**Background**

Owners of gardens of up to 800 m² want a lawn that stays short without burying a boundary wire. They need a small robotic lawn mower that finds its way with corrected satellite positions and a camera. Its charging dock and reference antenna already exist.

**Goals**

- Cut 800 m² within two days of 12 hours, charging included.
- Cutting circle of 180 mm; cutting height from 20 to 60 mm, set by hand without tools.
- Mow for one hour on a charge, from one 18 V battery at an average of 70 W. The owner can change the battery.
- Climb 15 degrees on grass.
- Be carried in one hand, and survive a snatch of 180 N.

**Constraints**

- The dock's roof leaves room for 700 mm length, 450 mm width and 300 mm height.
- The dock's springs meet two bare contacts on the nose, 112 mm apart between centres and 150 mm above the ground. It gives 2 A.
- Mass with battery: 10.5 kg at most.
- It lives outdoors in sun and rain and is hosed down: IP45.
- Safety to IEC 60335-2-107, with a manual stop and with responses to lifting and obstacles.
- 60,000 a year, at a factory cost of at most 230 euros.
- The maker is a plastics moulder with hand assembly. Its moulds carry at most three slides, and it has no machine that dispenses liquid seals.

## Design

## What the lawn and the hand ask

At the limit of 10.5 kg the mower weighs 103 N. A slope of 15 degrees pulls back with 27 N, and grass adds about 10 N at a rolling resistance of 0.1. The hour's mowing needs 70 Wh. The heaviest load on the body is the 180 N snatch. My own mass budget is 9.18 kg, or 90 N.

## Turning at a border

1. **Two driven wheels in front, two free casters behind.** Different wheel speeds steer the mower, so it needs no steering motor. Four driven wheels would grip better, but would double the count of gearmotors, and the cost aim rules that out. With rear drive the long end would swing into the flower bed at each turn. Here the nose's corners stay within about 230 mm of the turning point, and the tail, over 420 mm away, swings over lawn. The price is grip uphill, as weight moves to the casters.

2. **Wheels of 204 mm over the lugs, with gearmotors in line.** Each wheel needs 37 N / 2 × 0.102 m = 1.9 N m. The bought 18 V gearmotor with a 120:1 planetary gearbox gives 2.5 N m rated and 4.5 N m peak. At 35 rpm the mower runs at 0.37 m/s. Two staggered rows of 24 lugs stand 10 mm above the tread.

3. **A ball bearing outside each gearbox.** A landing at twice the static load puts about 60 N on a wheel, 33.5 mm outside the 6801 bearing. The 12 mm shaft sees 60 × 33.5 / 170 = 12 MPa. A steel hexagon carries the torque into the plastic hub.

4. **Casters on bent 8 mm stainless rods.** One rod replaces a fork and its axle. At 30 N, with the wheel's middle 36 mm aside of its upright leg and 19 mm behind the stem, it bends at about 30 × 41 / 50 = 25 MPa.

## Cutting low over uneven ground

5. **Three small swinging blades on a directly driven disc.** A fixed bar would hit stones with its full inertia and need a stronger motor. These blades are 0.6 mm hardened stainless steel and fold back. At 2,800 rpm their tips run at 26 m/s. The motor's 0.15 N m gives 0.15 × 293 = 44 W. A belt would only add parts.

6. **The motor hangs on a parallelogram.** Four 130 mm arms keep the disc level over the 40 mm of adjustment and let it rise 10 mm over a bump. A vertical slide would need 50 mm of stroke and about as much guide. Above the motor, whose cap is at 142 mm, and under the 88 mm that cover, keys and roof take here, that makes about 330 mm, over the dock's 300 mm. Beside the motor, its rods would slide in wet clippings.

7. **A knob turns a coarse cam.** In 280 degrees and eight steps of 5 mm it moves a forked lever, on which the upper arms rest. A bump lifts the arms without turning the knob. Two tension springs carry part of the deck's weight, an estimated third.

8. **Side guards between wheels and rear skirt.** The blade circle ends about 82 mm inside their side walls.

## Knowing when to stop

9. **The stop bar cuts power directly.** It lies across the top over two sealed switches. Their first contacts, in series, hold the motors' supply on; the second go to the controller, which compares the two. A software stop alone would depend on the controller.

10. **Lift and bump are sensed through closed walls.** Lifted casters drop 6 mm, and the bumper slides back 6 mm. Magnets on both face Hall sensors inside the chassis, so neither needs a hole. At full speed the bumper's travel lasts only 16 ms: it senses a blow but does not absorb it. Lifting the nose alone leaves the casters loaded, and the main board's tilt sensor must allow 15 degrees, at which the nose is already up by about 510 × 0.26 = 130 mm with the blades still turning. The nose needs a lift sensor of its own; as the drive wheels do not drop like the casters, what it senses and where has to be worked out, and it adds some cost.

## Keeping water out and getting heat away

11. **A sealed chassis under a loose skin.** Sealing each outer panel would mean many long joints. Instead tub and cover enclose the boards, the computer and the wheel motors along one joint; camera, receiver and stop switches are bought sealed. As liquid seals are ruled out, a 3.5 mm sponge cord is laid in a groove and squeezed to 2.3 mm. A membrane vent equalises pressure.

12. **No fan.** An aluminium tray spreads the vision computer's heat under the cover. Some 13 W must leave through the walls, and I estimate 62 °C at the computer.

13. **An 18 V, 6 Ah pack between the wheels.** It holds 108 Wh, and its weight helps grip. A pack of 4 Ah would hold 72 Wh and, aged to 80 % of that, fall 12 Wh short of the hour's mowing. Stronger cells of the same size make the difference, for about 30 g. It plugs in from below behind a gasketed hatch with four M4 screws.

14. **Leads with finished plugs.** Where a lead leaves the sealed chassis, its plug or ring terminal passes an open hole of 14 or 20 mm, and a split grommet closes the hole. The blade motor's lead has a slack loop for the deck's travel. The wheel motors' leads rise through a slot in the main board.

## A handle in the tail

15. **A ribbed bar across a window in the rear wall.** A folding handle would add pivots and height. The 180 N acts level with the lower two of four screws, so each takes about 90 N. A cup inside spreads this round the window.

## Making

- **Skin:** injection-moulded ASA, which stands sunlight; the lid and the camera's window are polycarbonate. At a minute per shot, 60,000 pieces take 1,000 press hours, so one cavity is enough. Thermoforming would not give the screw bosses. The top shell's side holes use all three permitted slides.
- **Chassis tub, cover, guards and wheel hubs:** moulded polypropylene, cheap and indifferent to water.
- **Arms, motor carrier, cutting disc, drive mounts and hatch:** moulded 30 % glass-filled nylon, for stiffness.
- **Caster seats and height cam:** moulded acetal, for sliding.
- **Treads and tyres:** TPE moulded over their hubs, keyed by ribs on the drive wheels.
- **Pivot bracket, heat tray, contacts and blades:** stamped from sheet or strip.
- **Pivot pins, wheel drivers, electrodes and blade screws:** cold-headed, with little waste.
- **Disc hub:** die-cast aluminium, then drilled, tapped and broached.
- **Caster rods and springs:** bent and coiled from stainless steel.
- **Bought:** motors, pack, socket, switches, computer, receiver, camera, bearings, seals and fasteners.

## Assembly and service

1. Fit Hall boards and battery socket to the tub, then the finished drives and the main board.
2. Build the deck aside and screw it in from below; add the height cam and casters.
3. Lay the cord and close the cover with its computer, receiver and keypad; fit the knob.
4. Build the top shell with its panels, handle, stop bar and camera; lower it and screw it from below.
5. Fit guards, battery, hatch, bumper and wheels, and the blades last.
6. For service, blades, wheels and battery come off without removing the chassis cover.

## Check against the brief

- **800 m² in two days:** to be tested. 0.37 m/s × 0.18 m gives 240 m²/h. With a third lost to turns and overlap, five runs and their two-hour charges take about 15 of the 24 hours.
- **Cut:** met, 180 mm circle, 20 to 60 mm high. The blade screws' heads hang 2.6 mm below the blades, and no skid runs ahead of the disc, so humps can be scalped at the lowest setting. The deck still needs a skid that lifts it before the blades touch.
- **One hour at 18 V and 70 W:** met by calculation. A new pack gives 108 / 70 = 1.54 h if it is fully used; at 80 % of its capacity it still gives 0.8 × 108 / 70 = 1.23 h. It costs more than one of 4 Ah, also to ship, as it holds over 100 Wh, but recharging after an hour's run still takes about two hours.
- **Battery change:** met, with a hex key.
- **Finding its way:** to be tested on a lawn. The model has the receiver and the camera, but not their software.
- **15 degrees:** torque met. Grip is to be tested: of an estimated two thirds of the weight in front on the level, the climb leaves about 0.54 of the whole there, and needs a friction coefficient of about (0.26 + 0.04) / 0.54 = 0.56. There is no friction brake, so holding on a slope without power is also to be tested.
- **Carrying in one hand, with a 180 N snatch:** to be tested.
- **Dock room:** met, about 620 × 390 × 260 mm in 700 × 450 × 300 mm.
- **Dock contacts:** met, 112 mm apart, bare at 150 mm height; the charging path is laid out for 2 A.
- **Mass:** met, 9.18 kg by the budget.
- **IP45, sun and heat:** to be tested. The height cam has no gaiter and will collect grass; it needs one, or a shield, before the trial.
- **IEC 60335-2-107:** not met while a lifted nose is sensed too late; the rest is to be tested, above all foot access, blade stopping time and a press at one end of the stop bar.
- **Volume and maker's limits:** met, with at most three slides per mould and no liquid seal.
- **230 euros:** not costed. Two gearmotors, a directly driven disc, bent caster rods and polypropylene inside serve it.

The model that follows has no lift sensor at the nose. It needs one before release.

design.py (build123d, millimetres) builds the pieces and their assembly, and ends with product, the parts list, where each made piece names the folder of its shop programs. Its other words: bodies: what moves as one, the first standing still; joins: how the copies of a body hold; joints: a tree, each at 0 in the pose drawn; after: joints that move first; holds_by: the pair that keeps a setting, or hand, or load; lifted: off the floor for this move; stops: copies that meet at the end of a range; loops: pins that close a linkage; couples: gears, screws, belts and cables; followers: pushed along until they touch; rolls: how it runs on the floor; springs: their two ends; cables: drawn only; order: each copy with the way it comes from, and how far; show: about six seconds of the product at work; along: threaded on before the wire is fixed; limbs: a latch, tab or flap that bends as part of its piece; yearly: how many are made in a year; spec: the ratings, loads, sizes and flows of such a product; turn: leaves its place by turning; lead: screwed in along its way; drives: what moves each axis; tools: tool points with their payload; unit: two parts of one bought reducer or screw. Part 1 of 4:

FILE: design.py
"""Front-drive robot lawn mower with RTK and camera: 620 x 390 x 260, 180 cut, 20 to 60 high.

X forward, Y left, Z up; the origin is on the lawn under the middle of the drive axle.
"""
import functools
import math
from collections import namedtuple

from build123d import *


# Outlines are lists of corners (u, v, radius); a half outline is mirrored about the centre line.
# ---------------------------------------------------------------- common sizes
WALL = 2.8                       # top shell and bumper
TRIM_WALL = 2.4                  # wings, panels and covers
TUB_WALL = 3
GAP = 0.3                        # between neighbouring mouldings
DRAFT, RIB_DRAFT = 1.0, 0.6
SHUT_OFF = 3.5                   # lean of the edges on which a mould's halves shut
GATE_ROOM = 0.7                  # left free for the stub of a moulding's gate
CLEARANCE_Z = 50                 # lowest edge of the body
SIDES = (1, -1)                  # left, right
Screw = namedtuple("Screw", "d pilot clear boss")
SMALL = Screw(2.9, 2.3, 3.4, 6.0)                            # thread-forming, for trim and boards
LARGE = Screw(4.2, 3.3, 4.7, 8.0)                            # thread-forming, for the chassis
INSERT_D, INSERT_L = 5, 6                                    # brass insert M4
MAGNET_D, MAGNET_T = 6, 3
CABLE_D, LEAD_D, CABLE_BEND = 5, 3, 3.6                      # thick and thin cable; bend radius in diameters
CABLE_HOLE, LEAD_HOLE = 20, 14                               # each passes its cable's plug: 17 and 11 across the corners
BOARD_T = 1.6

# ---------------------------------------------------------------- top shell
ROOF = [(200, 115), (178, 134), (143, 158), (100, 185), (53, 207), (0, 225), (-60, 239), (-130, 247), (-190, 249), (-255, 247), (-320, 240), (-390, 228), (-430, 219)]
ROOF_CROWN = 3000                # radius of the roof across the mower
BAND_Z, BAND_FOOT = 130, 103     # upright band round the nose
SHELL_DRAFT, SHOULDER_R = 2.0, 6
SIDE_FRONT, SIDE_REAR, TAIL_X = (118, 184), (-388, 167), -404
SHELL_PLAN = [(192, 0, 380), (178, 78, 0), (154, 134, 380), (*SIDE_FRONT, 0), (*SIDE_REAR, 36), (TAIL_X, 80, 260)]
WHEEL_WELL = [(70, 130, 5), (70, 220, 0), (-60, 220, 0), (-60, 130, 5)]
FACET_PLAN = [(211, 0, 0), (154, 134, 380), (112, 192, 0), (-300, 192, 0), (-300, 0, 0)]
FACET_RISE = (-0.78, -0.65, 1)   # the way in which the nose's corner facets lean back
RIDGE_Y, RIDGE_SLOPE = 79, 0.75
WING_SEAT = 10                   # the roof lies this much lower under the wings
SEAT_ZONE = [(260, 60, 0), (260, 260, 0), (-24, 260, 0), (-132, 60, 0)]
ARCH_X, ARCH_R, ARCH_Y = -4, 107, 131.5
WELL_FOOT = 146                  # lower edge of the walls behind the wheels
NOSE_EDGE = [(114, 0), (106, 138), (72, 186), (60, 240)]
SIDE_FOOT, REAR_FOOT, SKIRT_X = 116, 150, -250
TAB_Y, TAB_TOP, TAB_FOOT = 100, 131, 96                      # the rear wall runs on down behind the skirt
CAMERA_BAY, BAY_Z, BAY_FLARE = [(135, 60, 4), (70, 60, 4)], 176, 30
CAMERA_HOLE = (62, 0)
TRAY, TRAY_Z = [(-75, 44, 10), (-256, 36, 26)], 230          # well for keypad and knob
CONTACT_Y, CONTACT_Z, CONTACT_SCREW_X = 56, 159.5, 121
CONTACT_POCKET = [(177, -5.5, 3), (177, 5.5, 3), (130, 13, 3), (130, -13, 3)]
CONTACT_SLOT = (130, 168.5, 2.6)                             # from x, to x, width
CONTACT_T, CONTACT_TAB, CONTACT_REACH = 2.5, 12, 10.5        # the screw lies this far to the right of the fin
CONTACT_FIN = [(131, 152, 1), (136, 155.6, 2), (161, 155.6, 3), (167.5, 148.5, 3), (167.5, 131, 2), (150, 131, 2), (148, 140.6, 1), (133.5, 140.6, 1), (131.5, 146, 1)]
RAIN_AT, RAIN_PITCH, RAIN_Z, RAIN_D = (-219, -100), 12, 244, 3
SEAM_X, SEAM_INSET, SEAM = (-366, -70), 12, (1.2, 0.6)       # the groove along each shoulder: width and depth
WING_SEATS = [(-72, 112, 224), (10, 109, 203), (92, 112, 168)]        # screw seats (x, y, z)
HOOD_SEATS = [(0, 52, 220), (34, 52, 209)]
CONSOLE_SEATS = [(-84, 63.5, 237), (-282, 40, 239), (-366, 30, 227)]
SHELL_MOUNTS = [(114, 137, 140.3), (-165, 139, 226), (-372, 131, 209)]
HANDLE_Y, HANDLE_BOSS_X = 71, -393
HANDLE_SCREWS = [(HANDLE_Y, 160), (HANDLE_Y, 188)]           # (y, z)
SKIRT_SCREWS = [(15, 106), (45, 106)]                        # (y, z)

# ---------------------------------------------------------------- wings and side panels
WING_TOP = [(200, 121), (166, 146), (131, 168), (97, 187), (54, 206), (0, 225), (-57, 238), (-110, 245), (-140, 247)]
WING_CROWN, WING_LIP, WING_RIB = 9000, 8.5, 13
WING_PLAN = [(169, 94, 3), (110, 181, 45), (-55, 194, 6), (-107, 99, 12), (40, 93, 1500)]
PANEL = [(-383, 224, 36), (-330, 47, 52), (-150, 54, 34), (-47, 237, 30), (-195, 247, 700)]
PANEL_BULGE = [(0, 0), (5, 1.5), (10.5, 7), (14, 16)]        # (height off the shell, inset)
PANEL_FACE = (11, 25)
SCOOP_MOUTH = [(-359, 209, 16), (-343, 154, 3), (-114, 154, 3), (-77, 220, 14), (-195, 229, 660)]
SCOOP_FLOOR = [(-312, 184, 10), (-308, 160, 3), (-122, 160, 3), (-107, 188, 8), (-195, 192, 660)]
SCOOP_Z = 4.5
PANEL_SCREWS = [(-354, 192), (-262, 224), (-110, 223), (-124, 136)]

# ---------------------------------------------------------------- spine: console, lid, stop bar, camera hood
SPINE = [(135, 217), (105, 224), (65, 232), (25, 241), (-25, 249), (-80, 256), (-150, 259), (-205, 258), (-260, 255), (-325, 248), (-385, 238), (-420, 231)]
SPINE_CROWN = 900
CONSOLE_PLAN = [(-20, 77, 0), (-170, 71, 1200), (-379, 42, 14), (-385, 0, 160)]
CONSOLE_Z, CONSOLE_SLOPE, CONSOLE_FRONT = 245, 0.6, -58
LID_PLAN = [(-64, 57, 3), (-165, 57, 700), (-252, 47, 2)]
LID_FIELD, LID_STEP = [(-30, 80, 0), (-146, 80, 0), (-173, 24, 30)], 1     # its front half stands a step higher
LID_FOOT, LID_OPEN = (-70.5, 49, 243), 181.7                 # a magnet in each foot; open, it lies on the console
HINGE_X, HINGE_Z, HINGE_R, HINGE_Y = -259, 254.2, 3.5, 35
TROUGH, TROUGH_FLOOR = [(-250, 46, 0), (-345, 37, 0)], ((-262, 250.4), (-328, 247.7))    # the ramp behind the hinge
TRUNNION_D, TRUNNION_L = 4, 7
HOOD_REAR, VISOR_X = -17, 108
FLANK_AT, FLANK_LEAN, FLANK_FALL = (0, 80, 222), 0.5, 0.34   # the hood's flat side
CHEEK, CHEEK_T = [(76, 226, 4), (52, 208, 1.5), (89, 191, 3), (97, 221, 3)], 2
BEZEL_PLAN = [(101, 57, 3), (90, 78, 0), (60, 78, 0)]
BEZEL_X, BEZEL_T, APRON = 101, 3, ((101, 186), (119, 176))
BEZEL_TOP = 222                  # a flat under the visor, for the gate
BEZEL_EAR = (81, 44, 203)
WINDOW = [(49, 12.5, 6), (49, -12.5, 6), (19, -12.5, 2), (14, -9.5, 2)]
WINDOW_Z, WINDOW_X, WINDOW_T = 204, 97, 1.5
LENS_D, CAMERA_SCREW_Y, CAMERA_X = 12, 21, 86
STOP_X, STOP_L, STOP_PROUD, STOP_CROWN, STOP_TRAVEL = -37, 38, 5.5, 3000, 4
STOP_NOTCH = [(-62, 220), (-62, 249), (-42, 246), (-33, 220)]    # the bar's rear half is cut away underneath
STOP_POST_Y, STOP_WELL_Z, STOP_GUIDE_Z, STOP_SEAT_Z = 41, 229, 242, 248
# A switch stands under each post. A press on one end of the bar sinks the near post 2.7, and its switch opens after 1.
SWITCH, SWITCH_Z, SWITCH_EAR, SWITCH_SCREW_X = (22, 14, 14), 217, 2.5, 15
SWITCH_PIN_D, SWITCH_PROUD, SWITCH_TRAVEL = 6, 6, 5
KEYPAD_X, KEYPAD, TURRET = -112, (40, 68), (51, 78)          # the keypad lies in a turret of the sealed chassis
KEYS, KEY_D = [(KEYPAD_X, (k - 1.5) * 17) for k in range(4)], 12
LAMPS, LAMP_D = [(KEYPAD_X - 14.5, k * 11) for k in (-1, 0, 1)], 6   # power, charge and fault
KEY_SCREWS, MAT_T, MAT_BEAD, MAT_ROOM = [(KEYPAD_X + way * 14, 22) for way in SIDES], 1.5, 0.6, 1.65
KEY_PLUG, PIP_Z = (KEYPAD_X + 1.5, 0), 5.2                   # a key's pip ends just over its 5 mm switch
KEY_BOARD_Z = TRAY_Z - TUB_WALL - MAT_ROOM - BOARD_T

# ---------------------------------------------------------------- bumper, skirt, handle
BUMPER_PLAN = [(203, 0, 420), (190, 82, 60), (167, 139, 300), (132, 187, 9), (20, 195, 0)]
RECESS_PLAN = [(226, 0, 0), (161, 135, 330), (136, 171, 3), (143.5, 185, 0), (20, 200, 0)]   # floor of the corner panels
RECESS_BEVELS = [(45, -12), (55, -11), (62.5, 0), (90, 0), (97.5, -11), (110, -12)]          # (z, inset)
BUMPER_RECESS = [(179, 94, 9), (60, 94, 2), (60, 80, 2), (99, 78, 6), (125, 58, 8), (179, 58, 9)]
BUMPER_TOP, BUMPER_FOOT, BUMPER_END_X, BUMPER_TRAVEL = 101, 51, 113, 6
CHIN_Z, CHIN_DEPTH, CHIN_HOLE_Z = 72, 13, 62
BUMPER_DRAIN, DRAIN_D = (128, 165), 7                        # under each corner
BUMPER_TAIL = [(119, 74.5, 3), (68, 77, 5), (68, 103, 5), (BUMPER_END_X, 108, 3), (BUMPER_END_X, 230, 0)]
BUMPER_OPENING = [(182, 0, 380), (168, 78, 60), (116, 166, 0), (60, 172, 0)]
BUMPER_POSTS = [(125.5, 0), (78, 90), (78, -90)]
SHELF_Z, CHANNEL_W, POST_PLAY = 56.4, 18.4, (1.3, 0.3, 0.3)  # each screw lies in a channel of the underside
PLUNGER_Y, PLUNGER_Z, PLUNGER_SEAT_X = 27, 85, 183
SKIRT_PLAN = [(-200, 173.3, 0), (-412, 166.2, 30), (-425, 0, 1300)]
SKIRT_TOP = [(-230, 150), (-372, 148), (-398, 129), (-440, 120)]
SKIRT_RECESS = [(112, 72, 6), (190, 72, 2), (190, 126, 2), (130, 115, 6)]
SKIRT_NOTCH = [(74, 150, 0), (58, 117, 4)]                   # lets the hand in under the handle
HANDLE, HANDLE_PROUD, HANDLE_BAND_Z = [(99, 221, 6), (88, 150, 6)], (4, 14), 165
GRIP, GRIP_Z, GRIP_BACK_X, GRIP_RIBS = (124, 76), 158, -375, (160, 170)   # the finger pocket behind the handle, and the ribs of its bar
GRILLE, GRILLE_PITCH, GRILLE_Z, GRILLE_SLOT = 9, 13, 128, (7, 10)

# ---------------------------------------------------------------- chassis
RIM_Z, FLOOR_Z, DECK_Z, TUB_DRAFT = 135, 64, 112, 1.5
TUB_PLAN = [(134, 45, 14), (112, 112, 14), (-248, 112, 12), (-270, 146, 16), (-335, 146, 20), (-358, 111, 20)]
FLOOR_STEP = (-38, -58)
FLANGE_W, SEAL_ROOM = 14, 2.3
SEAL_D, SEAL_OUT = 3.5, 0.9                                  # the sponge cord, and how far outside the tub's wall it lies
COVER_Z = RIM_Z + SEAL_ROOM
COVER_SCREWS = [(142.5, 24), (75, 120.5), (-55, 120.5), (-140, 120.5), (-222, 120.5), (-302, 154.5), (-366.5, 56)]
DOME_Z, DOME_NOSE = 168, ((70, 168), (122, 145))
HUMP, HUMP_Z = [(22, 72, 16), (-322, 72, 16)], 199
VAULT, VAULT_Z = [(-120, 61, 12), (-311, 61, 8)], 172
BATTERY, BATTERY_X = (72, 104, 44), 68                       # 5S2P pack of 18650 cells
BAY_PLAY, BATTERY_PLUG = 0.7, (90, 28)
PACK_NOSE, PACK_BLADES, PACK_BLADE = (11, 21, 9), (-6, 0, 6), (7, 0.8)     # plus, thermistor and minus
PACK_TAB, PACK_TAB_Y, PACK_BEAD_D = (24, 2.4, 9), 38, 4      # the pack is pulled out by this tab
SOCKET_Z, SOCKET_TOP, SOCKET_EAR, SOCKET_SCREW_Y = 122, 129, 2.5, 19
HATCH_SCREWS, HATCH_Z, GASKET_T = [(BATTERY_X - 26, 66), (BATTERY_X + 26, 66)], 61.3, 4
HATCH_RIBS, HATCH_RIM, HATCH_FLOOR, PAD_SEAT = (20.5, 28), 5.8, -5, 2.6
PAD = (36, 60, 6)                                            # foam under the pack
MAIN_BOARD, MAIN_BOARD_X, MAIN_BOARD_Z = (170, 150), -17, 128
MAIN_SCREWS = [(60, 48), (-94, 48)]
MAIN_PLUGS = {"battery": (53, 28), "charge": (57, -28), "left motor": (-5, 37), "right motor": (-5, -37), "blade motor": (-93, 22), "vision": (12, 12),
              "keypad": (-95, -24), "RTK": (-90, -68), "rain": (-75, -68),
              **{f"{name} {use}": (x, y) for name, y in (("left", 68), ("right", -68)) for use, x in (("lift", -60), ("stop", -44), ("bump", 54))}}
LEAD_SLOT = (12, 32)             # the wheel motors' leads rise through the board
HALL_BOARD, HALL_REACH = (26, 14), 10                        # the sensor lies this far from the screw
BUMP_HALL = (120, PLUNGER_Y + HALL_REACH, 76)
SPREADER, SPREADER_X, SPREADER_Z, SPREADER_T, SPREADER_LIP = (112, 124), -48, 180, 2, 12
SPREADER_SCREWS = [(SPREADER_X + 46, 46), (SPREADER_X - 46, 46)]
VISION, VISION_SCREWS = (72, 56, 12), [(SPREADER_X + 30, 22), (SPREADER_X - 30, 22)]
RTK, RTK_X, RTK_Z, RTK_SCREW_Y = (50, 56, 16), -292, 209, 35
CHARGE_GROMMET, STOP_GROMMET, RAIN_GROMMET = (46, 72), (-80, 92), (-190, -92)
CAMERA_GROMMET, RTK_GROMMET, VAULT_GROMMET = (36, -40), (-340, 0), (-248, 34)
COVER_GROMMETS = [CAMERA_GROMMET, RTK_GROMMET, RAIN_GROMMET, *((x, side * y) for x, y in (CHARGE_GROMMET, STOP_GROMMET) for side in SIDES)]
VENT_AT, VENT_D, VENT_L = (-190, 90), 12, 11                 # M12 x 1.5
VENT_CORD, VENT_GROOVE = 1.5, (16, 1.15)                     # its O-ring, and the groove's diameter and depth
GUARD, GUARD_SCREWS = (-113, -248, 66), [(-135, 86), (-226, 86)]   # front x, rear x, inner y

# ---------------------------------------------------------------- drive wheels
AXLE_Z = 102
LUG_R, TREAD_R, RIM_R = 102, 92, 87
LUGS, LUG_ROOT, LUG_TIP = 24, 7, 3
WHEEL_Y, WHEEL_W = 160, 44       # middle plane and width of the tread
WEB_Z, SPOKES = -14, 6
SPOKE_POCKET = [(24, 0, 4), (74, -28, 6), (74, 28, 6)]
COVER_R, COVER_SEAT, BADGE_R = 86, 21, 24
HOOK_PITCH, HOOK_W, HOOK_L, BARB = 58, 14, 12.8, 0.8         # the cover's six snap hooks
OBLONG = [(69, 28, 6), (69, -28, 6), (0, -46, 170), (-69, -28, 6), (-69, 28, 6), (0, 46, 170)]
MOUNT_Y, MOUNT_T, MOUNT_SCREWS = 122, 3.5, [(32, 16), (-32, 16)]
GEARBOX_D, GEARBOX_L, MOTOR_L, GEARBOX_PCD, GEAR_RATIO = 42, 46, 52, 35, 120
SHAFT_D, SHAFT_FLATS, SHAFT_SHOULDER, HUB_FACE = 12, 9, -23, 2
SHAFT_L = WHEEL_Y + HUB_FACE - 0.5 - MOUNT_Y                 # it ends short, so that the wheel's screw clamps the driver
DRIVER_AF, DRIVER_FLANGE, WHEEL_WASHER = 19, (27, 2), (6.4, 25, 1.5)
AXLE_BEARING, BEARING_Z = (12, 21, 5), 2                     # 6801
AXLE_SEAL, AXLE_SEAL_Z = (12, 18, 4), 8.5
ANVIL_BORE = 16.5                # lets a sleeve through to the bearing's inner ring

# ---------------------------------------------------------------- casters
CASTER_X, CASTER_Y, CASTER_TRAIL, CASTER_DROP = -294, 116, 19, 6
CASTER_R, CASTER_W, CASTER_RIM_R, CASTER_GROOVES = 35, 46, 28.5, 24
ROD_D, ROD_BEND_R, ROD_CRANK_Z, ROD_OFFSET, ROD_END = 8, 12, 79, 36, -17
STEM_TOP, SLEEVE, CAP_Z, TOWER_Z, SEAT_SCREW_X = 141.5, (92, 126), 132, 146, 22
CAP_PIN, CAP_PIN_Z = (2, 12), 137.5
AXLE_HOLE = (9, 11)                                          # depth of thread and of drill
DISH_BORE, DISH_WALL, DISH_BEAD_Z, DISH_BEAD = 20, 1.6, 18.6, 0.4   # the discs that close the wheel's sides
CASTER_BEARING = (8, 22, 7)                                  # 608
LIFT_HALL = (CASTER_X, CASTER_Y - HALL_REACH, 157)

# ---------------------------------------------------------------- floating deck, drawn at the highest cut
CUT_R, CUT_HIGH, CUT_LOW, FLOAT = 90, 60, 20, 10
DISC_X, DISC_R, DISC_Z, DISC_T = -165, 76, 70, 3
BLADES, BLADE, BLADE_HOLE, BLADE_R, BLADE_PAD_Z = 3, (35, 18, 0.6), 6.3, 63.5, 61.3
BLADE_SCREW_L, BLADE_RELIEF = 6.5, (3.1, 1.1)                # the shank, and the neck that lets its shoulder seat on the insert
HUB_D, HUB_T, HUB_PCD, HUB_FOOT = 40, 5.5, 28, 66
SPINDLE_D, SPINDLE_FLAT = 8, 3
SPINDLE_SEAL = (10, 18, 4)                                   # the shaft is as thick as its bore down to the hub's shoulder
PIVOT_PIN = (25, 10.5, 3.6)                                  # length, head and its height
PIN_GROOVE_D, HOOK_GROOVE = 5, (20.2, 1.6)                   # where the groove for a deck spring's hook begins, and its width
PIVOT_X, PIVOT_Z, PIVOT_PITCH, PIVOT_D = -285, 134, 40, 6
ARM_L, ARM_RISE, ARM_Y, ARM_W, ARM_R = 130, 16, 46, 8.4, 8
ARM_ANGLE = math.degrees(math.asin(ARM_RISE / ARM_L))
FRONT_PIVOT_X = PIVOT_X + math.sqrt(ARM_L ** 2 - ARM_RISE ** 2)
REST_AT, TIE_AT, CROSS_PIN = 78, 22, (5, 100)                # along the arm
ARM_DROP = math.degrees(math.asin((CUT_HIGH - CUT_LOW - ARM_RISE) / ARM_L)) + ARM_ANGLE
ARM_LIFT = math.degrees(math.asin((ARM_RISE + FLOAT) / ARM_L)) - ARM_ANGLE
LEVER_Y, LEVER_T = 16, 3.6
FORK_AT, FORK_PITCH, FORK_LEAN, FORK_PEG, FORK_TIP = 59.5, 7.8, 18, 4.4, 11.3
CUP_D, CUP_Z, CUP_TOP, CAP_SCREW_R = 58, 84, 139, 36
CAP_RING, CAP_RING_DEPTH, CAP_BORE = (50, 2), 2.3, 53.3      # the cap's O-ring, and the bore that squeezes it
LEAD_IN, LEAD_IN_ANGLE = 1.4, 20                             # the bore's mouth opens wider than the free ring
CHEEK_ROOT, CAP_GROMMET, BLADE_BEVEL = 4, (0, -9), 20
CUTTER_MOTOR, CUTTER_PCD = (50, 48), 36
BRACKET_X, BRACKET_Z, BRACKET_T, BRACKET_Y = (-307, -257), 152, 2.5, 50.6
BRACKET_SCREWS, BRACKET_PEG, BRACKET_PEG_D = [(-299, 36), (-273, 36)], (-286, 36), 4
SPRING_EYE, SPRING_EYE_D = (-262.5, 33.3), 3                 # where the deck springs hook into the bracket
CAM_X, CAM_R, CAM_TURN, CAM_STEPS = -226, 14.5, 280, 8
CAM_THREAD, CAM_OVERRUN = 3, 18                              # thickness of the helix, and degrees to spare at each end
CAM_HIGH = PIVOT_Z + ARM_RISE * FORK_AT / ARM_L              # middle of the helix in the lever's fork
CAM_FALL = (CUT_HIGH - CUT_LOW) * FORK_AT / ARM_L / CAM_TURN
CAM_Z = CAM_HIGH - (CAM_TURN + CAM_OVERRUN) * CAM_FALL - CAM_THREAD / 2
NECK_Z, NECK_TOP, NECK_D, CAM_SHAFT_D = HUMP_Z - TUB_WALL - 3.9, 203, 20, 14
CAM_D, CAM_DRAFT, CAM_PLAY, CAM_SLEEVE_Z = 19.4, 0.75, 0.3, 148.5    # the cam runs in a long tapered sleeve of the tub
KNOB_R, KNOB_FOOT, KNOB_TOP, KNOB_SEAT = 25, 210, 236, 214
BALL_D, DETENT_DEPTH, DETENT_FLOOR = 5, 0.8, 192.5
KNOB_RIB, KNOB_STOP = 3, (13.6, 20.6)                        # the rib that ends the turn, and the radii between which it meets its post


# ================================================================ shapes that the pieces share
def slope(degrees):
    return math.tan(math.radians(degrees))


def mirrored(half):
    """A whole outline from the corners on one side of v = 0."""
    return [*half, *((u, -v, r) for u, v, r in reversed(half) if v)]


def across(half):
    """A whole outline from the corners on one side of u = 0."""
    return [*half, *((-u, v, r) for u, v, r in reversed(half) if u)]


def oblong(length, width, radius, u=0, v=0):
    return [(u + a * length / 2, v + b * width / 2, radius) for a, b in ((1, 1), (-1, 1), (-1, -1), (1, -1))]


def sides_of(corners, inset=0.0):
    """The lines and arcs round corners (u, v, radius), moved in by inset."""
    points = [Vector(u, v) for u, v, _ in corners]
    hand = math.copysign(1, sum(a.cross(b).Z for a, b in zip(points, points[1:] + points[:1])))
    bends = []
    for k, (point, (_, _, radius)) in enumerate(zip(points, corners)):
        before, after = (point - points[k - 1]).normalized(), (points[(k + 1) % len(points)] - point).normalized()
        turn = math.atan2(before.cross(after).Z, before.dot(after))
        middle = (before + after).normalized()
        left = Vector(-middle.Y, middle.X)
        point += left * (hand * inset / math.cos(turn / 2))
        radius = radius and max(radius - inset * hand * math.copysign(1, turn), 0.4)
        reach = radius * math.tan(abs(turn) / 2)
        bends.append((point - before * reach, point + left * math.copysign(radius / math.cos(turn / 2) - radius, turn), point + after * reach, radius))
    edges = []
    for (start, crown, end, radius), following in zip(bends, bends[1:] + bends[:1]):
        if radius:
            edges.append(Edge.make_three_point_arc(start, crown, end))
        edges.append(Edge.make_line(end, following[0]))
    return edges


def outline(corners, inset=0.0):
    return Wire(sides_of(corners, inset))


def wall_between(low, high, ruled):
    """The flat, conical or ruled face between two edges of neighbouring outlines."""
    if low.geom_type == GeomType.LINE:
        return Face(Wire.make_polygon([low @ 0, low @ 1, high @ 1, high @ 0]))
    if ruled or (high.arc_center - low.arc_center).cross(low.normal()).length > 1e-6:
        return Face.make_surface_from_curves(low, high)
    return Face.revolve(Edge.make_line(low @ 0, high @ 0), math.degrees(low.length / low.radius), Axis(low.arc_center, (low % 0).cross(low % 1)))


def stack(corners, levels, plane=Plane.XY, ruled=False):
    """One outline drawn through levels (height, inset); ruled where its corners meet a sculpted face."""
    rings = [[edge.moved(Location(plane.offset(height))) for edge in sides_of(corners, inset)] for height, inset in levels]
    walls = [wall_between(*edges, ruled) for low, high in zip(rings, rings[1:]) for edges in zip(low, high)]
    return Solid(Shell([Face(Wire(rings[0])), *walls, Face(Wire(rings[-1]))]))


def drafted(corners, foot, tip, inset=0.0, draft=DRAFT, plane=Plane.XY, ruled=False):
    """An outline drawn from foot to tip, narrowing by its draft."""
    return stack(corners, [(foot, inset), (tip, inset + abs(tip - foot) * slope(draft))], plane, ruled)


def prism(corners, start, end, plane=Plane.XY, inset=0.0):
    return Solid.extrude(plane.offset(start) * Face(outline(corners, inset)), plane.z_dir * (end - start))


def side_cut(points, y0, y1, inset=0.0):
    """A profile (x, z) drawn across the mower from y0 to y1."""
    return prism([(*p, 0)[:3] for p in points], -y0, -y1, Plane.XZ, inset)


def block(x0, x1, y0, y1, z0, z1):
    return Solid.make_box(abs(x1 - x0), abs(y1 - y0), abs(z1 - z0), Plane((min(x0, x1), min(y0, y1), min(z0, z1))))


def peg(d, foot, tip, at=(0, 0), draft=DRAFT, plane=Plane.XY):
    """A round post or hole, d across at its tip and wider by its draft at its foot."""
    length = abs(tip - foot)
    base = Plane(plane.from_local_coords((*at, foot)), plane.x_dir, plane.z_dir * math.copysign(1, tip - foot))
    return Solid.make_cone(d / 2 + length * slope(draft), d / 2, length, base) if draft else Solid.make_cylinder(d / 2, length, base)


def pillar(d, foot, tip, at=(0, 0), draft=DRAFT, plane=Plane.XY):
    """A peg whose foot runs into a sculpted face."""
    rings = [(tip + (foot - tip) * k / 2, d / 2 + abs(foot - tip) * slope(draft) * k / 2) for k in range(3)]
    return Solid.make_loft([plane.offset(height) * Wire.make_circle(radius, Plane((*at, 0))) for height, radius in rings])


def rod(d, start, end, at=(0, 0), plane=Plane.XY):
    return peg(d, start, end, at, 0, plane)


def pilot(screw, mouth, floor, at=(0, 0), plane=Plane.XY, shape=peg):
    """The tapered hole in which a screw forms its thread."""
    return shape(screw.pilot + 0.1 - 2 * abs(floor - mouth) * slope(RIB_DRAFT), mouth, floor, at, RIB_DRAFT, plane)


def ribbed_seat(d, mouth, floor):
    """A drafted bore with six straight crush ribs, which grip a ring of d across."""
    way = math.copysign(1, floor - mouth)
    land = side_cut([(d / 2 + 0.6, mouth), (d / 2 + 2, mouth), (d / 2 + 2, floor + way), (d / 2 - 0.045, floor + way), (d / 2 - 0.045, mouth + way * 1.2)], -0.7, 0.7)
    return peg(d + 0.3, mouth, floor) - [land.rotate(Axis.Z, k * 60) for k in range(6)]


def turned(profile):
    """A profile (radius, z) revolved about Z."""
    return Solid.revolve(Plane.XZ * Face(outline([(*p, 0)[:3] for p in profile])), 360, Axis.Z)


def ring(bore, outside, z0, z1):
    return turned([(bore / 2, z0), (outside / 2, z0), (outside / 2, z1), (bore / 2, z1)])


def rib(start, end, thickness, foot, tip, plane=Plane.XY):
    """A straight rib from start to end, thickness at its foot."""
    a, b = Vector(start), Vector(end)
    side = (b - a).normalized().cross(Vector(0, 0, thickness / 2))
    return drafted([(p.X, p.Y, 0) for p in (a + side, b + side, b - side, a - side)], foot, tip, 0, RIB_DRAFT, plane)


def pairs(points):
    """Each place (x, y, ...) on the left and on the right."""
    return [(x, side * y, *rest) for x, y, *rest in points for side in SIDES]


def around(count, radius, start=0):
    return [(radius * math.cos(a := math.radians(start + k * 360 / count)), radius * math.sin(a)) for k in range(count)]


def both(shape):
    return [shape, shape.mirror(Plane.XZ)]


def side_face(profile, drop):
    """The area under a side profile (x, z) that is lowered by drop, square to itself."""
    line = Edge.make_spline([(x, 0, z) for x, z in profile])
    points = [line @ (k / 14) + (line % (k / 14)).cross(Vector(0, 1, 0)) * drop for k in range(15)]
    first, last = points[0], points[-1]
    return Face(Wire([Edge.make_spline(points), *Wire.make_polygon([last, (last.X, 0, -60), (first.X, 0, -60), first], close=False).edges()]))


def under(profile, crown, drop=0.0):
    """All that lies under a side profile that is crowned across the mower."""
    section = side_face(profile, drop).outer_wire()
    return Solid.make_loft([section.translate((0, y, -y * y / (2 * crown))) for y in (-280, 0, 280)])


def roof(drop=0.0):
    return under(ROOF, ROOF_CROWN, drop)


def spine(drop=0.0):
    return under(SPINE, SPINE_CROWN, drop)


def common(first, *others):
    for other in others:
        first = Part((first & other).solids())
    return first


def crowned_edges(solid):
    """The edges round the crowned top of a solid."""
    return solid.faces().filter_by(lambda face: face.normal_at().Z > 0.6).sort_by(SortBy.AREA)[-1].outer_wire().edges()


def upright_edges(solid):
    return solid.edges().filter_by(lambda edge: abs((edge % 0.5).Z) > 0.7)


def inside_corners(part, widest=125):
    """The edges in which two walls meet in a hollow corner, up to the widest angle."""
    sides = {}
    for face in part.faces():
        for edge in face.edges():
            sides.setdefault(edge, []).append(face.normal_at(edge @ 0.5))
    return ShapeList(edge for edge, (first, *others) in sides.items() if others and first.get_angle(others[0]) > 180 - widest and first.cross(others[0]).dot(edge % 0.5) < 0)


def side_plane(side):
    """The flat side wall of the shell: u is x and v is z, both nearly."""
    (x0, y0), (x1, y1) = SIDE_FRONT, SIDE_REAR
    yaw = (y0 - y1) / (x0 - x1)
    normal = Vector(yaw, -1, -slope(SHELL_DRAFT)) if side > 0 else Vector(-yaw, -1, slope(SHELL_DRAFT))
    return Plane((0, side * (y0 - yaw * x0 + BAND_Z * slope(SHELL_DRAFT)), 0), (1, side * yaw, 0), normal)


def flank_plane(inset=0.0):
    """The flat left side of the camera hood."""
    normal = Vector(FLANK_LEAN * FLANK_FALL, 1, FLANK_LEAN).normalized()
    return Plane(Vector(FLANK_AT) - normal * inset, (-1, FLANK_LEAN * FLANK_FALL, 0), normal)


def between_flanks(solid, inset):
    beyond = Solid.make_box(600, 600, 200, flank_plane(inset).shift_origin(flank_plane(inset).from_local_coords((-300, -300, 0))))
    return solid - beyond - beyond.mirror(Plane.XZ)


def tail_x(z, inset=0.0):
    """Where the shell's flat rear wall lies at a height."""
    return TAIL_X + inset + (z - BAND_Z) * slope(SHELL_DRAFT)


def left_and_right(places):
    """Each place (y, z) on the left and on the right."""
    return [(side * y, z) for y, z in places for side in SIDES]


# ================================================================ the skin
def shell_walls(plan, inset):
    return stack(mirrored(plan), [(z, inset + (z - BAND_Z) * slope(SHELL_DRAFT)) for z in (30 - inset, 275)])


def camera_bay(inset=0.0):
    return drafted(mirrored(CAMERA_BAY), BAY_Z - inset, 225, -inset * 0.6, -BAY_FLARE, ruled=True)


@functools.cache
def shell_form(inset=0.0):
    """The top shell as a solid, inset under its skin."""
    form = common(shell_walls(SHELL_PLAN, inset), roof(inset))
    form = form.fillet(SHOULDER_R - inset, [edge for edge in crowned_edges(form) if edge.center().X < 0])
    form -= both(stack(WHEEL_WELL, [(z, -inset - (z - BAND_Z) * slope(SHELL_DRAFT)) for z in (20, 280)], ruled=True))
    # The wings' seats and the nose's corner facets lie each side of a middle ridge.
    rise, fall = Vector(FACET_RISE), Vector(0, 1, -RIDGE_SLOPE)
    facets = Solid.extrude(Face(outline(FACET_PLAN, inset * math.sqrt(2))).translate(Vector(0, 0, BAND_Z) - rise * 16), rise * 150)
    ridge = Solid.extrude(side_face(ROOF, inset * fall.length).translate(Vector(0, RIDGE_Y, -1) - fall * 30), fall * 70)
    seat = roof(WING_SEAT + inset) - (block(30, 240, 70, 240, BAND_Z - 10, 250) - facets)
    form -= both(drafted(SEAT_ZONE, 275, BAND_Z - 8, -inset - 0.6) - seat - ridge)
    # Pockets for the contacts, the camera, the keypad, the rain sensor and the screws.
    pocket = stack(CONTACT_POCKET, [(120, 2.5 - inset), (190, -1 - inset)], ruled=True) - roof(5 + inset)
    pocket = pocket.fillet(0.6, pocket.faces().filter_by(lambda face: face.normal_at().Z < -0.5)[0].edges())
    return form - [
        *both(pocket.translate((0, CONTACT_Y, 0))),
        camera_bay(inset),
        drafted(mirrored(TRAY), TRAY_Z - inset, 270, -inset, -3, ruled=True),
        drafted(oblong(RAIN_PITCH + 10, 10, 4.5, *RAIN_AT), RAIN_Z - inset, 255, -inset * 0.7, -25, ruled=True),
        *(pillar(14 + 2 * inset, 260, STOP_WELL_Z - inset, (STOP_X, side * STOP_POST_Y), 2) for side in SIDES),
        *(pillar(SMALL.boss + 1.4 + 1.6 * inset, z + 30, z - inset, (x, y), 2) for x, y, z in pairs(WING_SEATS + HOOD_SEATS + CONSOLE_SEATS)),
    ]


def shell_edges(grow=0.0):
    """What lies under the shell's lower edge, and over and ahead of each wheel; all its steps lean."""
    lean = slope(SHUT_OFF)
    inboard = prism(across([(ARCH_Y + (z - WELL_FOOT) * lean, z, 0) for z in (260, -20)]), -200, 200, Plane.YZ, grow)
    arch = rod(2 * (ARCH_R + grow), -100, -250, (ARCH_X, AXLE_Z), Plane.XZ) - inboard
    mouth = side_cut([*NOSE_EDGE, (-26, 240), (-40, AXLE_Z), (ARCH_X - ARCH_R + 1, AXLE_Z), (ARCH_X - ARCH_R - 2, 0)], 100, 250, -grow) - inboard
    foot = side_cut([(300, 0), (300, BAND_FOOT), (100, BAND_FOOT), (98, WELL_FOOT), (-100, WELL_FOOT), (-102, SIDE_FOOT), (SKIRT_X + 2, SIDE_FOOT), (SKIRT_X, REAR_FOOT),
                     (-371, REAR_FOOT), (-394, 133), (-399, TAB_TOP), (-450, TAB_TOP), (-450, 0)], -250, 250, -grow)
    tab = prism(across([(TAB_Y + (z - TAB_TOP) * lean, z, 0) for z in (REAR_FOOT, TAB_FOOT)]), -460, -390, Plane.YZ, grow)
    return [*both(arch), *both(mouth), foot - tab]


def rain_places():
    return [(RAIN_AT[0] + side * RAIN_PITCH / 2, RAIN_AT[1]) for side in SIDES]


def contact_screws():
    return [(CONTACT_SCREW_X, side * CONTACT_Y - CONTACT_REACH) for side in SIDES]


def switch_screws():
    return pairs([(STOP_X + way * SWITCH_SCREW_X, STOP_POST_Y) for way in SIDES])


def turret_plan():
    return oblong(*TURRET, 9, KEYPAD_X)


def grip_window():
    return oblong(*GRIP, 8, 0, GRIP_Z)


def shoulder_seam():
    """The groove that runs along the left shoulder, over the side panel."""
    (x0, y0), (x1, y1), (width, depth) = SIDE_FRONT, SIDE_REAR, SEAM
    ends = [(x, y0 + (x - x0) * (y1 - y0) / (x1 - x0) - SEAM_INSET) for x in SEAM_X]
    groove = prism([*((x, y, 0) for x, y in ends), *((x, y - width, 0) for x, y in reversed(ends))], 215, 260) - roof(depth)
    return groove.fillet(depth / 2, groove.edges().filter_by(lambda edge: edge.length > 100 and edge.center().Z < 255))


def panel_screw_places(side):
    """Where the side panel's screws pass the outside of the shell."""
    return [side_plane(side).from_local_coords((u, v, 0)) for u, v in PANEL_SCREWS]


def shell_bosses():
    """What hangs inside the shell: the mounts, and the bosses of contacts, stop switches and rain electrodes."""
    hanging = [*(pillar(LARGE.boss, z + 40, z, (x, y), RIB_DRAFT) for x, y, z in pairs(SHELL_MOUNTS)),
               *(pillar(SMALL.boss, 190, CONTACT_Z, at) for at in contact_screws()),
               *(pillar(SMALL.boss, 245, SWITCH_Z, at, RIB_DRAFT) for at in switch_screws())]
    return [*(common(boss, shell_form(WALL / 2)) for boss in hanging), *(peg(7, RAIN_Z - 1, RAIN_Z - 8, at) for at in rain_places())]


def shell_posts():
    """What stands on the shell: guides of the stop bar, and rests of the lid."""
    x, y, z = LID_FOOT
    return [*(peg(9.6, STOP_WELL_Z - 1, STOP_GUIDE_Z, (STOP_X, side * STOP_POST_Y)) for side in SIDES),
            *(pillar(9.4, 230, z - 0.05, (x, side * y)) - roof(WALL / 2) for side in SIDES),
            *(drafted(oblong(4.2, 5.6, 0, HINGE_X, side * (HINGE_Y + 4)), 245, HINGE_Z - TRUNNION_D / 2 - 0.1) for side in SIDES)]


def shell_wall_holes(grow=0.0):
    """Holes that the side cores form: left, right and rear."""
    sides = [[rod(SMALL.clear + 0.2 + grow, -p.Y + side * 4, -p.Y - side * 4, (p.X, p.Z), Plane.XZ) for p in panel_screw_places(side)] for side in SIDES]
    rear = [rod(d + grow, TAIL_X - 4, -395, at, Plane.YZ) for d, places in ((SMALL.clear, SKIRT_SCREWS), (LARGE.boss + 0.6, HANDLE_SCREWS)) for at in left_and_right(places)]
    return [*sides, [*rear, prism(grip_window(), TAIL_X - 4, -395, Plane.YZ, -grow / 2)]]


def make_top_shell():
    x0, x1, width = CONTACT_SLOT
    with BuildPart() as shell:
        add(shell_form())
        add(shell_form(WALL), mode=Mode.SUBTRACT)
        for edge in shell_edges():
            add(edge, mode=Mode.SUBTRACT)
        # The folds under the nose's corner facets are rounded too; the floors of the small round seats stay flat for their bosses and springs.
        folds = inside_corners(shell.part, 140).filter_by(lambda edge: abs(edge.center().Y) > RIDGE_Y)
        fillet((inside_corners(shell.part) + folds).filter_by(lambda edge: edge.length > 6 and not (edge.is_closed and edge.bounding_box().size.Z < 0.1)), WALL / 2)
        add(shell_bosses() + shell_posts())
        add([*(pilot(LARGE, z, z + 16, (x, y)) for x, y, z in pairs(SHELL_MOUNTS)),
             *(rod(SMALL.clear, z + 1, z - 4, (x, y)) for x, y, z in pairs(WING_SEATS + HOOD_SEATS + CONSOLE_SEATS)),
             *(pilot(SMALL, CONTACT_Z, CONTACT_Z + 9, at) for at in contact_screws()),
             *(rod(MAGNET_D + 0.15, z - MAGNET_T - 0.5, z, (x, y)) for x, y, z in pairs([LID_FOOT])),
             *(common(pilot(SMALL, SWITCH_Z - 0.1, 245, at, shape=pillar), roof(WALL + 1)) for at in switch_screws()),
             *(rod(RAIN_D, RAIN_Z + 1, RAIN_Z - 9, at) for at in rain_places()),
             *(peg(SMALL.boss + 0.7, STOP_WELL_Z - 4, STOP_GUIDE_Z + 1, (STOP_X, side * STOP_POST_Y), RIB_DRAFT) for side in SIDES),
             *(drafted(oblong(x1 - x0, width, 0.6, (x0 + x1) / 2, side * CONTACT_Y), 128, 168, -0.5, RIB_DRAFT, ruled=True) for side in SIDES),
             drafted(turret_plan(), TRAY_Z - 4, TRAY_Z + 1),
             peg(2 * KNOB_R + 2, TRAY_Z - 4, TRAY_Z + 1, (CAM_X, 0)),
             pillar(LEAD_HOLE, BAY_Z - 4, BAY_Z + 40, CAMERA_HOLE, RIB_DRAFT),
             *both(shoulder_seam()),
             *(hole for holes in shell_wall_holes() for hole in holes)], mode=Mode.SUBTRACT)
        add([rod(6, tail_x(z - 2, WALL), -390, (y, z), Plane.YZ) for y, z in left_and_right(SKIRT_SCREWS)], mode=Mode.SUBTRACT)
    return shell.part


def hanging_bosses(seats, inside):
    """Screw bosses that hang from a cover to their seats, cut off inside its wall."""
    return [common(pillar(SMALL.boss, z + 40, z, (x, y)), inside) for x, y, z in seats]


def pilot_holes(seats, inside):
    return [common(pilot(SMALL, z - 0.1, z + 24, (x, y), shape=pillar), inside) for x, y, z in seats]


def wing_form(inset=0.0):
    form = common(stack(WING_PLAN, [(120, inset - 1), (260, inset + 1.5)], ruled=True), under(WING_TOP, WING_CROWN, inset))
    return form.fillet(1.4, crowned_edges(form))


@functools.cache
def make_left_wing():
    with BuildPart() as wing:
        add(wing_form())
        add([wing_form(TRIM_WALL), under(WING_TOP, WING_CROWN, WING_LIP)], mode=Mode.SUBTRACT)
        add(hanging_bosses(WING_SEATS, under(WING_TOP, WING_CROWN, 1)))
        # A rib through each boss stands on the shell, so that the wing bears a hand under its edge.
        add([common(rib((x, y - WING_RIB + 3), (x, y + WING_RIB), 1.9, z + 25, z), under(WING_TOP, WING_CROWN, 1)) - roof(WING_SEAT - 0.1) for x, y, z in WING_SEATS])
        add(pilot_holes(WING_SEATS, under(WING_TOP, WING_CROWN, 1.8)), mode=Mode.SUBTRACT)
    return wing.part


def make_right_wing():
    with BuildPart() as wing:
        add(make_left_wing())
        mirror(about=Plane.XZ, mode=Mode.REPLACE)
    return wing.part


@functools.cache
def panel_form(inset=0.0):
    """The right side panel as a solid, lying on the XY plane."""
    crest, edge = PANEL_BULGE[-1]
    levels = [(h * (crest - inset) / crest - 0.2 * inset * (h == 0), i + inset * (1 - 0.65 * h / crest)) for h, i in PANEL_BULGE]
    form = Solid.make_loft([Plane.XY.offset(h) * outline(PANEL, i) for h, i in levels])
    face = stack(PANEL, [(PANEL_FACE[0] - inset, PANEL_FACE[1] - 0.3 * inset), (crest + 1 - inset, edge + 1 - 0.3 * inset)], ruled=True)
    scoop = Solid.make_loft([Plane.XY.offset(SCOOP_Z - inset) * outline(SCOOP_FLOOR, -0.6 * inset), Plane.XY.offset(crest + 0.5 - inset) * outline(SCOOP_MOUTH, 2 - 0.6 * inset)], True)
    # The ledge under the scoop is rounded in its hollow corners: outside at its foot, inside at its top.
    (x0, foot, _), (x1, _, _) = SCOOP_FLOOR[1:3]
    form -= face
    if not inset:
        ledge = [(SCOOP_MOUTH[1][1] + 2, crest + 0.5, 0), (foot, SCOOP_Z, TRIM_WALL / 2), (260, SCOOP_Z, 0), (260, crest + 0.5, 0)]
        return form - common(scoop, prism(ledge, -400, 0, Plane.YZ))
    form -= scoop
    return form.fillet(TRIM_WALL / 2, form.edges().sort_by_distance(((x0 + x1) / 2, foot - inset, PANEL_FACE[0] - inset))[:1])


@functools.cache
def make_right_side_panel():
    with BuildPart() as panel:
        add(panel_form())
        add(panel_form(TRIM_WALL), mode=Mode.SUBTRACT)
        add([common(pillar(SMALL.boss, 16, 0, at), panel_form(TRIM_WALL / 2)) for at in PANEL_SCREWS])
        add([pilot(SMALL, 0, 10, at) for at in PANEL_SCREWS], mode=Mode.SUBTRACT)
    return panel.part


def make_left_side_panel():
    with BuildPart() as panel:
        add(make_right_side_panel())
        mirror(about=Plane.XY, mode=Mode.REPLACE)
    return panel.part


def console_form(inset=0.0):
    walls = stack(mirrored(CONSOLE_PLAN), [(z, inset * math.hypot(1, CONSOLE_SLOPE) + (z - CONSOLE_Z) * CONSOLE_SLOPE) for z in (215, 262)], ruled=True)
    front = side_cut([(CONSOLE_FRONT + 1, 200), (CONSOLE_FRONT - 0.5, 270), (0, 270), (0, 200)], -150, 150, -inset)
    (x0, z0), (x1, z1) = TROUGH_FLOOR
    ramp = under([(x0 + (x1 - x0) * k, z0 + (z1 - z0) * k) for k in (-0.5, 0.5, 1.5)], SPINE_CROWN, inset)
    trough = stack(mirrored(TROUGH), [(240, 3 - inset), (262, -2 - inset)], ruled=True) - ramp
    return common(walls, spine(inset)) - front - trough


def hinge_blocks():
    return [drafted(oblong(8.6, 9.4, 1, HINGE_X, side * (HINGE_Y + 5.4)), 247.4, HINGE_Z + 3.8) for side in SIDES]


def make_console():
    """The frame round the lid, with the rear top panel."""
    seats = pairs(CONSOLE_SEATS)
    with BuildPart() as console:
        add(console_form())
        add([console_form(TRIM_WALL), roof(-GAP)], mode=Mode.SUBTRACT)
        fillet(inside_corners(console.part), TRIM_WALL / 2)
        add(drafted(mirrored(LID_PLAN), 245, 270, -0.8, RIB_DRAFT, ruled=True) + drafted(oblong(14, 2 * HINGE_Y + 2, 0, HINGE_X + 2), 245, 270, 0, RIB_DRAFT), mode=Mode.SUBTRACT)
        add(hanging_bosses(seats, console_form(1)) + hinge_blocks())
        add(pilot_holes(seats, console_form(1.5)), mode=Mode.SUBTRACT)
        r = TRUNNION_D / 2 + 0.15
        add(side_cut([(HINGE_X - r - 0.2, 245), (HINGE_X + r + 0.2, 245), (HINGE_X + r, HINGE_Z + r, r - 0.1), (HINGE_X - r, HINGE_Z + r, r - 0.1)], -HINGE_Y - TRUNNION_L - 0.4, HINGE_Y + TRUNNION_L + 0.4), mode=Mode.SUBTRACT)
    return console.part


def hinge_barrel(radius, half_length):
    return rod(2 * radius, -half_length, half_length, (HINGE_X, HINGE_Z), Plane.XZ)


def make_lid():
    feet = pairs([LID_FOOT])
    front, rear = LID_PLAN[0][0], LID_PLAN[-1][0]
    plan = [(front - 3, 18, 2), (front, 21, 2), *LID_PLAN, (rear, HINGE_Y - 0.4, 0), (rear - 6, HINGE_Y - 0.5, 0)]
    with BuildPart() as lid:
        add(common(drafted(mirrored(plan), 245, 270, ruled=True), spine(-LID_STEP)))
        add([block(-270, -50, -70, 70, 240, 270) - stack(mirrored(LID_FIELD), [(246, -9.5), (255, -9), (262, 9)], ruled=True) - spine(), spine(TRIM_WALL)], mode=Mode.SUBTRACT)
        add([hinge_barrel(HINGE_R, HINGE_Y), hinge_barrel(TRUNNION_D / 2, HINGE_Y + TRUNNION_L), *(common(pillar(9, 260, z, (x, y)), spine(1)) for x, y, z in feet)])
        inner = HINGE_Y - TRIM_WALL
        add([hinge_barrel(HINGE_R - TRIM_WALL, inner), drafted(oblong(2 * (HINGE_R - TRIM_WALL), 2 * inner, 0, HINGE_X), HINGE_Z, 245, 0, -3),
             *(rod(MAGNET_D + 0.15, z, z + MAGNET_T + 0.5, (x, y)) + peg(4.2, z, z + 7.4, (x, y), 2) for x, y, z in feet)], mode=Mode.SUBTRACT)
    return lid.part


def hood_form(inset=0.0):
    plan = [(VISOR_X + 2 + 4 * inset, 0, 900), (VISOR_X - 1 + 4 * inset, 110, 0), (HOOD_REAR, 110, 0)]
    form = between_flanks(common(stack(mirrored(plan), [(170, inset - 1), (262, inset + 0.6)], ruled=True), spine(inset)), inset)
    return form.fillet(TRIM_WALL / 2, crowned_edges(form)) if inset else form.fillet(8, [edge for edge in upright_edges(form) if edge.center().X > 0])


def make_camera_hood():
    seats = pairs([*HOOD_SEATS, (*BEZEL_EAR[:2], BEZEL_EAR[2] + TRIM_WALL)])
    with BuildPart() as hood:
        add(hood_form())
        add([hood_form(TRIM_WALL), roof(-GAP), common(side_cut([(86, 170), (100, 230), (130, 230), (130, 170)], -120, 120), spine(TRIM_WALL - 0.2))], mode=Mode.SUBTRACT)
        add(hanging_bosses(seats, spine(1)))
        add(pilot_holes(seats, spine(1.8)), mode=Mode.SUBTRACT)
    return hood.part


def cheek_corners():
    """The cheek's corners in the plane of the flank."""
    y_at = lambda x, z: FLANK_AT[1] - FLANK_LEAN * (z - FLANK_AT[2] + FLANK_FALL * x)
    return [(*tuple(flank_plane().to_local_coords(Vector(x, y_at(x, z), z)))[:2], r) for x, z, r in CHEEK]


def make_left_cheek():
    with BuildPart() as cheek:
        add(stack(cheek_corners(), [(0, 0), (CHEEK_T - 0.8, 0.1), (CHEEK_T, 0.9)]))
    return cheek.part


def make_right_cheek():
    with BuildPart() as cheek:
        add(make_left_cheek())
        mirror(about=Plane.XZ, mode=Mode.REPLACE)
    return cheek.part

def bezel_form(back=0.0):
    """The camera's face with its apron and the window's recess, moved back along X."""
    (x0, z0), (x1, z1) = APRON
    face = prism(mirrored(BEZEL_PLAN), 150, 245)
    apron = common(side_cut([(x0 - 12, z0 + 8), (x1, z1), (x1, 150), (x0 - 12, 150)], -80, 80), prism(mirrored([(x1 + 1, 49, 0), (x0 - 8, 61, 0), (80, 61, 0)]), 140, 240))
    recess = stack([(y, WINDOW_Z + z, r) for y, z, r in across(WINDOW)], [(WINDOW_X, -0.3 - back / 2), (WINDOW_X + WINDOW_T + GAP, -0.4 - back / 2), (BEZEL_X + 0.5, -2.6 - back / 2)], Plane.YZ)
    return (face + apron - recess).translate((-back, 0, 0))


def make_camera_bezel():
    x, y, z = BEZEL_EAR
    ear = lambda side: Solid.make_loft([Plane.YZ.offset(at) * outline(oblong(12, TRIM_WALL, 0, side * y, z + TRIM_WALL / 2), inset) for at, inset in ((x - 5, 0.05), (WINDOW_X - 2, -0.2))], True)
    with BuildPart() as bezel:
        add(bezel_form())
        add([bezel_form(BEZEL_T), block(40, 88, -90, 90, 140, 250)], mode=Mode.SUBTRACT)
        add(hood_form(TRIM_WALL + GAP) + block(BEZEL_X + 3, 130, -70, 70, 170, 200), mode=Mode.INTERSECT)
        add(roof(-GAP) - camera_bay(-GAP), mode=Mode.SUBTRACT)
        add(side_cut([(80, BEZEL_TOP + 0.2), (BEZEL_X + 1, BEZEL_TOP), (BEZEL_X + 1, 240), (80, 240)], -90, 90), mode=Mode.SUBTRACT)
        add([*(ear(side) for side in SIDES), *(peg(SMALL.boss, WINDOW_X - 2, CAMERA_X, (side * CAMERA_SCREW_Y, WINDOW_Z), plane=Plane.YZ) for side in SIDES)])
        add([peg(LENS_D + 0.6, BEZEL_X, 90, (0, WINDOW_Z), plane=Plane.YZ),
             *(pilot(SMALL, CAMERA_X, WINDOW_X - 2, (side * CAMERA_SCREW_Y, WINDOW_Z), Plane.YZ) for side in SIDES),
             *(prism([(x + 1.7, side * y + 1.7, 1.6), (x - 8, side * y + 1.9, 0), (x - 8, side * y - 1.9, 0), (x + 1.7, side * y - 1.7, 1.6)], z - 2, z + 5) for side in SIDES)], mode=Mode.SUBTRACT)
    return bezel.part


def make_camera_window():
    with BuildPart() as window:
        add(drafted(across(WINDOW), 0, WINDOW_T, draft=2))
    return window.part


def stop_top(inset=0.0):
    return under(SPINE, STOP_CROWN, inset - STOP_PROUD)


def stop_form(inset=0.0):
    plan = oblong(STOP_L, 220, 0, STOP_X)
    form = between_flanks(common(stack(plan, [(225, inset - 0.4), (270, inset + 0.8)]), stop_top(inset)), inset + 0.5)
    form = form.fillet(4.5 - inset, upright_edges(form))
    return form.fillet(TRIM_WALL / 2 if inset else 2, crowned_edges(form))


def make_stop_bar():
    inside, foot = stop_top(1), STOP_WELL_Z - WALL
    posts = [(STOP_X, side * STOP_POST_Y) for side in SIDES]
    with BuildPart() as bar:
        add(stop_form())
        add([stop_form(TRIM_WALL), roof().translate((0, 0, STOP_TRAVEL)), side_cut(STOP_NOTCH, -100, 100)], mode=Mode.SUBTRACT)
        add([common(pillar(SMALL.boss, 262, foot, at, RIB_DRAFT), inside) for at in posts])
        add([common(rib((x - 7 * u, y - 7 * v), (x + 7 * u, y + 7 * v), 1.7, 262, STOP_SEAT_Z), inside) for x, y in posts for u, v in ((1, 0), (0, 1))])
        add([pilot(SMALL, foot, foot + 26, at) for at in posts], mode=Mode.SUBTRACT)
    return bar.part


@functools.cache
def bumper_form(inset=0.0):
    plan = mirrored(BUMPER_PLAN)
    body = stack(plan, [(45, inset), (BUMPER_TOP - 3 - 0.4 * inset, inset), (BUMPER_TOP + 3 - 0.4 * inset, inset + 6)])
    wedge = side_cut([(60 - 2 * inset, BUMPER_FOOT - 0.5), (210 + inset, BUMPER_FOOT + 1.2), (210 + inset, BUMPER_TOP - 0.6), (60 - 2 * inset, BUMPER_TOP + 1.1)], -220, 220, inset)
    chin_zone = drafted(across([(84, CHIN_Z + 4, 0), (136, 44, 0)]), 130, 215, -inset, -4, Plane.YZ)
    chin = chin_zone - stack(plan, [(z, inset * 1.2 + (CHIN_Z - z) * CHIN_DEPTH / (CHIN_Z - CLEARANCE_Z)) for z in (35, 85)])
    recess = drafted(BUMPER_RECESS, 120, 200, -inset * 0.7, -1.5, Plane.YZ) - stack(mirrored(RECESS_PLAN), [(z + math.copysign(inset / 2, z - CHIN_Z), inset + i) for z, i in RECESS_BEVELS], ruled=True)
    return common(body, wedge) - chin - both(recess)


def bumper_slots():
    """The middle slot is wider, so that a blow on one corner can swing the bumper."""
    return [oblong(LARGE.boss + BUMPER_TRAVEL + 0.5, LARGE.boss + 2 * play, 4, x + BUMPER_TRAVEL / 2 + 0.1, y) for (x, y), play in zip(BUMPER_POSTS, POST_PLAY)]


def bumper_channels():
    """The hollows under the slots; each ends short of the front wall."""
    room = drafted(mirrored(BUMPER_PLAN), 44, SHELF_Z + 1, CHIN_DEPTH + 1)
    channels = [drafted(oblong(150, CHANNEL_W, 0, 130, y), 45, SHELF_Z, -0.2, ruled=True) for _, y in BUMPER_POSTS]
    return [common(channel.fillet(1, channel.edges().filter_by(Axis.X).group_by(Axis.Z)[-1]), room) for channel in channels]


def bumper_drains(grow=0.0):
    return [peg(DRAIN_D + grow, 45, BUMPER_FOOT + WALL + 2, at) for at in pairs([BUMPER_DRAIN])]


def plunger_end_x():
    return tub_front_x(PLUNGER_Z + 4.5) + BUMPER_TRAVEL


def make_bumper():
    inside, end = bumper_form(1.2), plunger_end_x()
    plungers = left_and_right([(PLUNGER_Y, PLUNGER_Z)])
    with BuildPart() as bumper:
        add(bumper_form())
        add(bumper_form(WALL), mode=Mode.SUBTRACT)
        add([common(drafted(oblong(CHANNEL_W + 2 * WALL, 30, 2, y, SHELF_Z + WALL - 15), x - 12, 205, 0, -RIB_DRAFT, Plane.YZ), inside) for x, y in BUMPER_POSTS])
        add(prism(mirrored([*BUMPER_TAIL, (0, 230, 0)]), 40, 110), mode=Mode.SUBTRACT)
        add(prism(mirrored(BUMPER_OPENING), BUMPER_TOP - 5, 110), mode=Mode.SUBTRACT)
        # All corners are rounded but the short ones in which the chin runs into the recesses.
        fillet(inside_corners(bumper.part).filter_by(lambda edge: not SHELF_Z + 5 < edge.center().Z < CHIN_Z + 8 or abs(edge.center().Y) > 120), WALL / 2)
        add(peg(6, 200, 180, (0, CHIN_HOLE_Z), plane=Plane.YZ), mode=Mode.SUBTRACT)
        add([common(pillar(9, 205, end, at, RIB_DRAFT, Plane.YZ), inside) for at in plungers])
        add([common(rib((y - 8 * u, z - 8 * v), (y + 8 * u, z + 8 * v), 1.9, 205, PLUNGER_SEAT_X, Plane.YZ), inside) for y, z in plungers for u, v in ((1, 0), (0, 1))])
        add([*(peg(4.4, end, 193, at, RIB_DRAFT, Plane.YZ) for at in plungers), *(rod(MAGNET_D + 0.15, end, end + MAGNET_T, at, Plane.YZ) for at in plungers),
             *bumper_channels(), *bumper_drains(), *(prism(slot, 45, SHELF_Z + 5) for slot in bumper_slots())], mode=Mode.SUBTRACT)
    return bumper.part


@functools.cache
def skirt_form(inset=0.0):
    (x0, _), *_, (x1, _) = SKIRT_TOP
    top = side_cut([(x0, 20), *SKIRT_TOP, (x1, 20)], -220, 220, inset)
    recess = drafted(SKIRT_RECESS, -360 + inset, -440, -inset, -2, Plane.YZ) - shell_walls(SKIRT_PLAN, inset + 5)
    notch = drafted(across(SKIRT_NOTCH), -390, -440, -inset, -2, Plane.YZ)
    return common(shell_walls(SKIRT_PLAN, inset), top) - both(recess) - notch


def skirt_throat(grow=0.0):
    """The room between the lips along the upper and lower edges of the skirt's legs; they widen toward the rear."""
    (x0, y0, _), (x1, y1, _), _ = SKIRT_PLAN
    mouth = y0 + (SKIRT_X - x0) * (y1 - y0) / (x1 - x0)
    return shell_walls([(x, mouth + (x - SKIRT_X) * slope(SHUT_OFF), 0) for x in (-200, -450)], TRIM_WALL + 0.2 - grow)


def under_skirt(rise=0.0):
    return side_cut([(-450, 0), (-450, CLEARANCE_Z + 1 + rise), (0, CLEARANCE_Z - 4 + rise), (0, 0)], -220, 220)


def skirt_opening(grow=0.0):
    """What the skirt's top leaves free for the shell; at the sides it stays above the corner recesses."""
    rear = common(shell_walls(SHELL_PLAN, -GAP - grow), drafted(oblong(300, 100, 0, 0, 150), grow - 384, -450, -grow, SHUT_OFF, Plane.YZ))
    return rear + common(shell_walls(SHELL_PLAN, TRIM_WALL + 0.2 - grow), skirt_throat(grow), block(-450, -200, -200, 200, SKIRT_RECESS[2][1] - 0.5, 200))


def make_rear_skirt():
    with BuildPart() as skirt:
        add(skirt_form())
        add([skirt_form(TRIM_WALL) - (under_skirt(TRIM_WALL) - skirt_throat()), block(SKIRT_X - 2, 0, -220, 220, 0, 200), under_skirt()], mode=Mode.SUBTRACT)
        add(skirt_opening(), mode=Mode.SUBTRACT)
        fillet(inside_corners(skirt.part), TRIM_WALL / 4)
        add([common(pillar(SMALL.boss, -435, -398, at, plane=Plane.YZ), skirt_form(1.2)) - shell_walls(SHELL_PLAN, 0) for at in left_and_right(SKIRT_SCREWS)])
        add([common(pilot(SMALL, -401, -425, at, Plane.YZ, pillar), skirt_form(1.8)) for at in left_and_right(SKIRT_SCREWS)], mode=Mode.SUBTRACT)
    return skirt.part
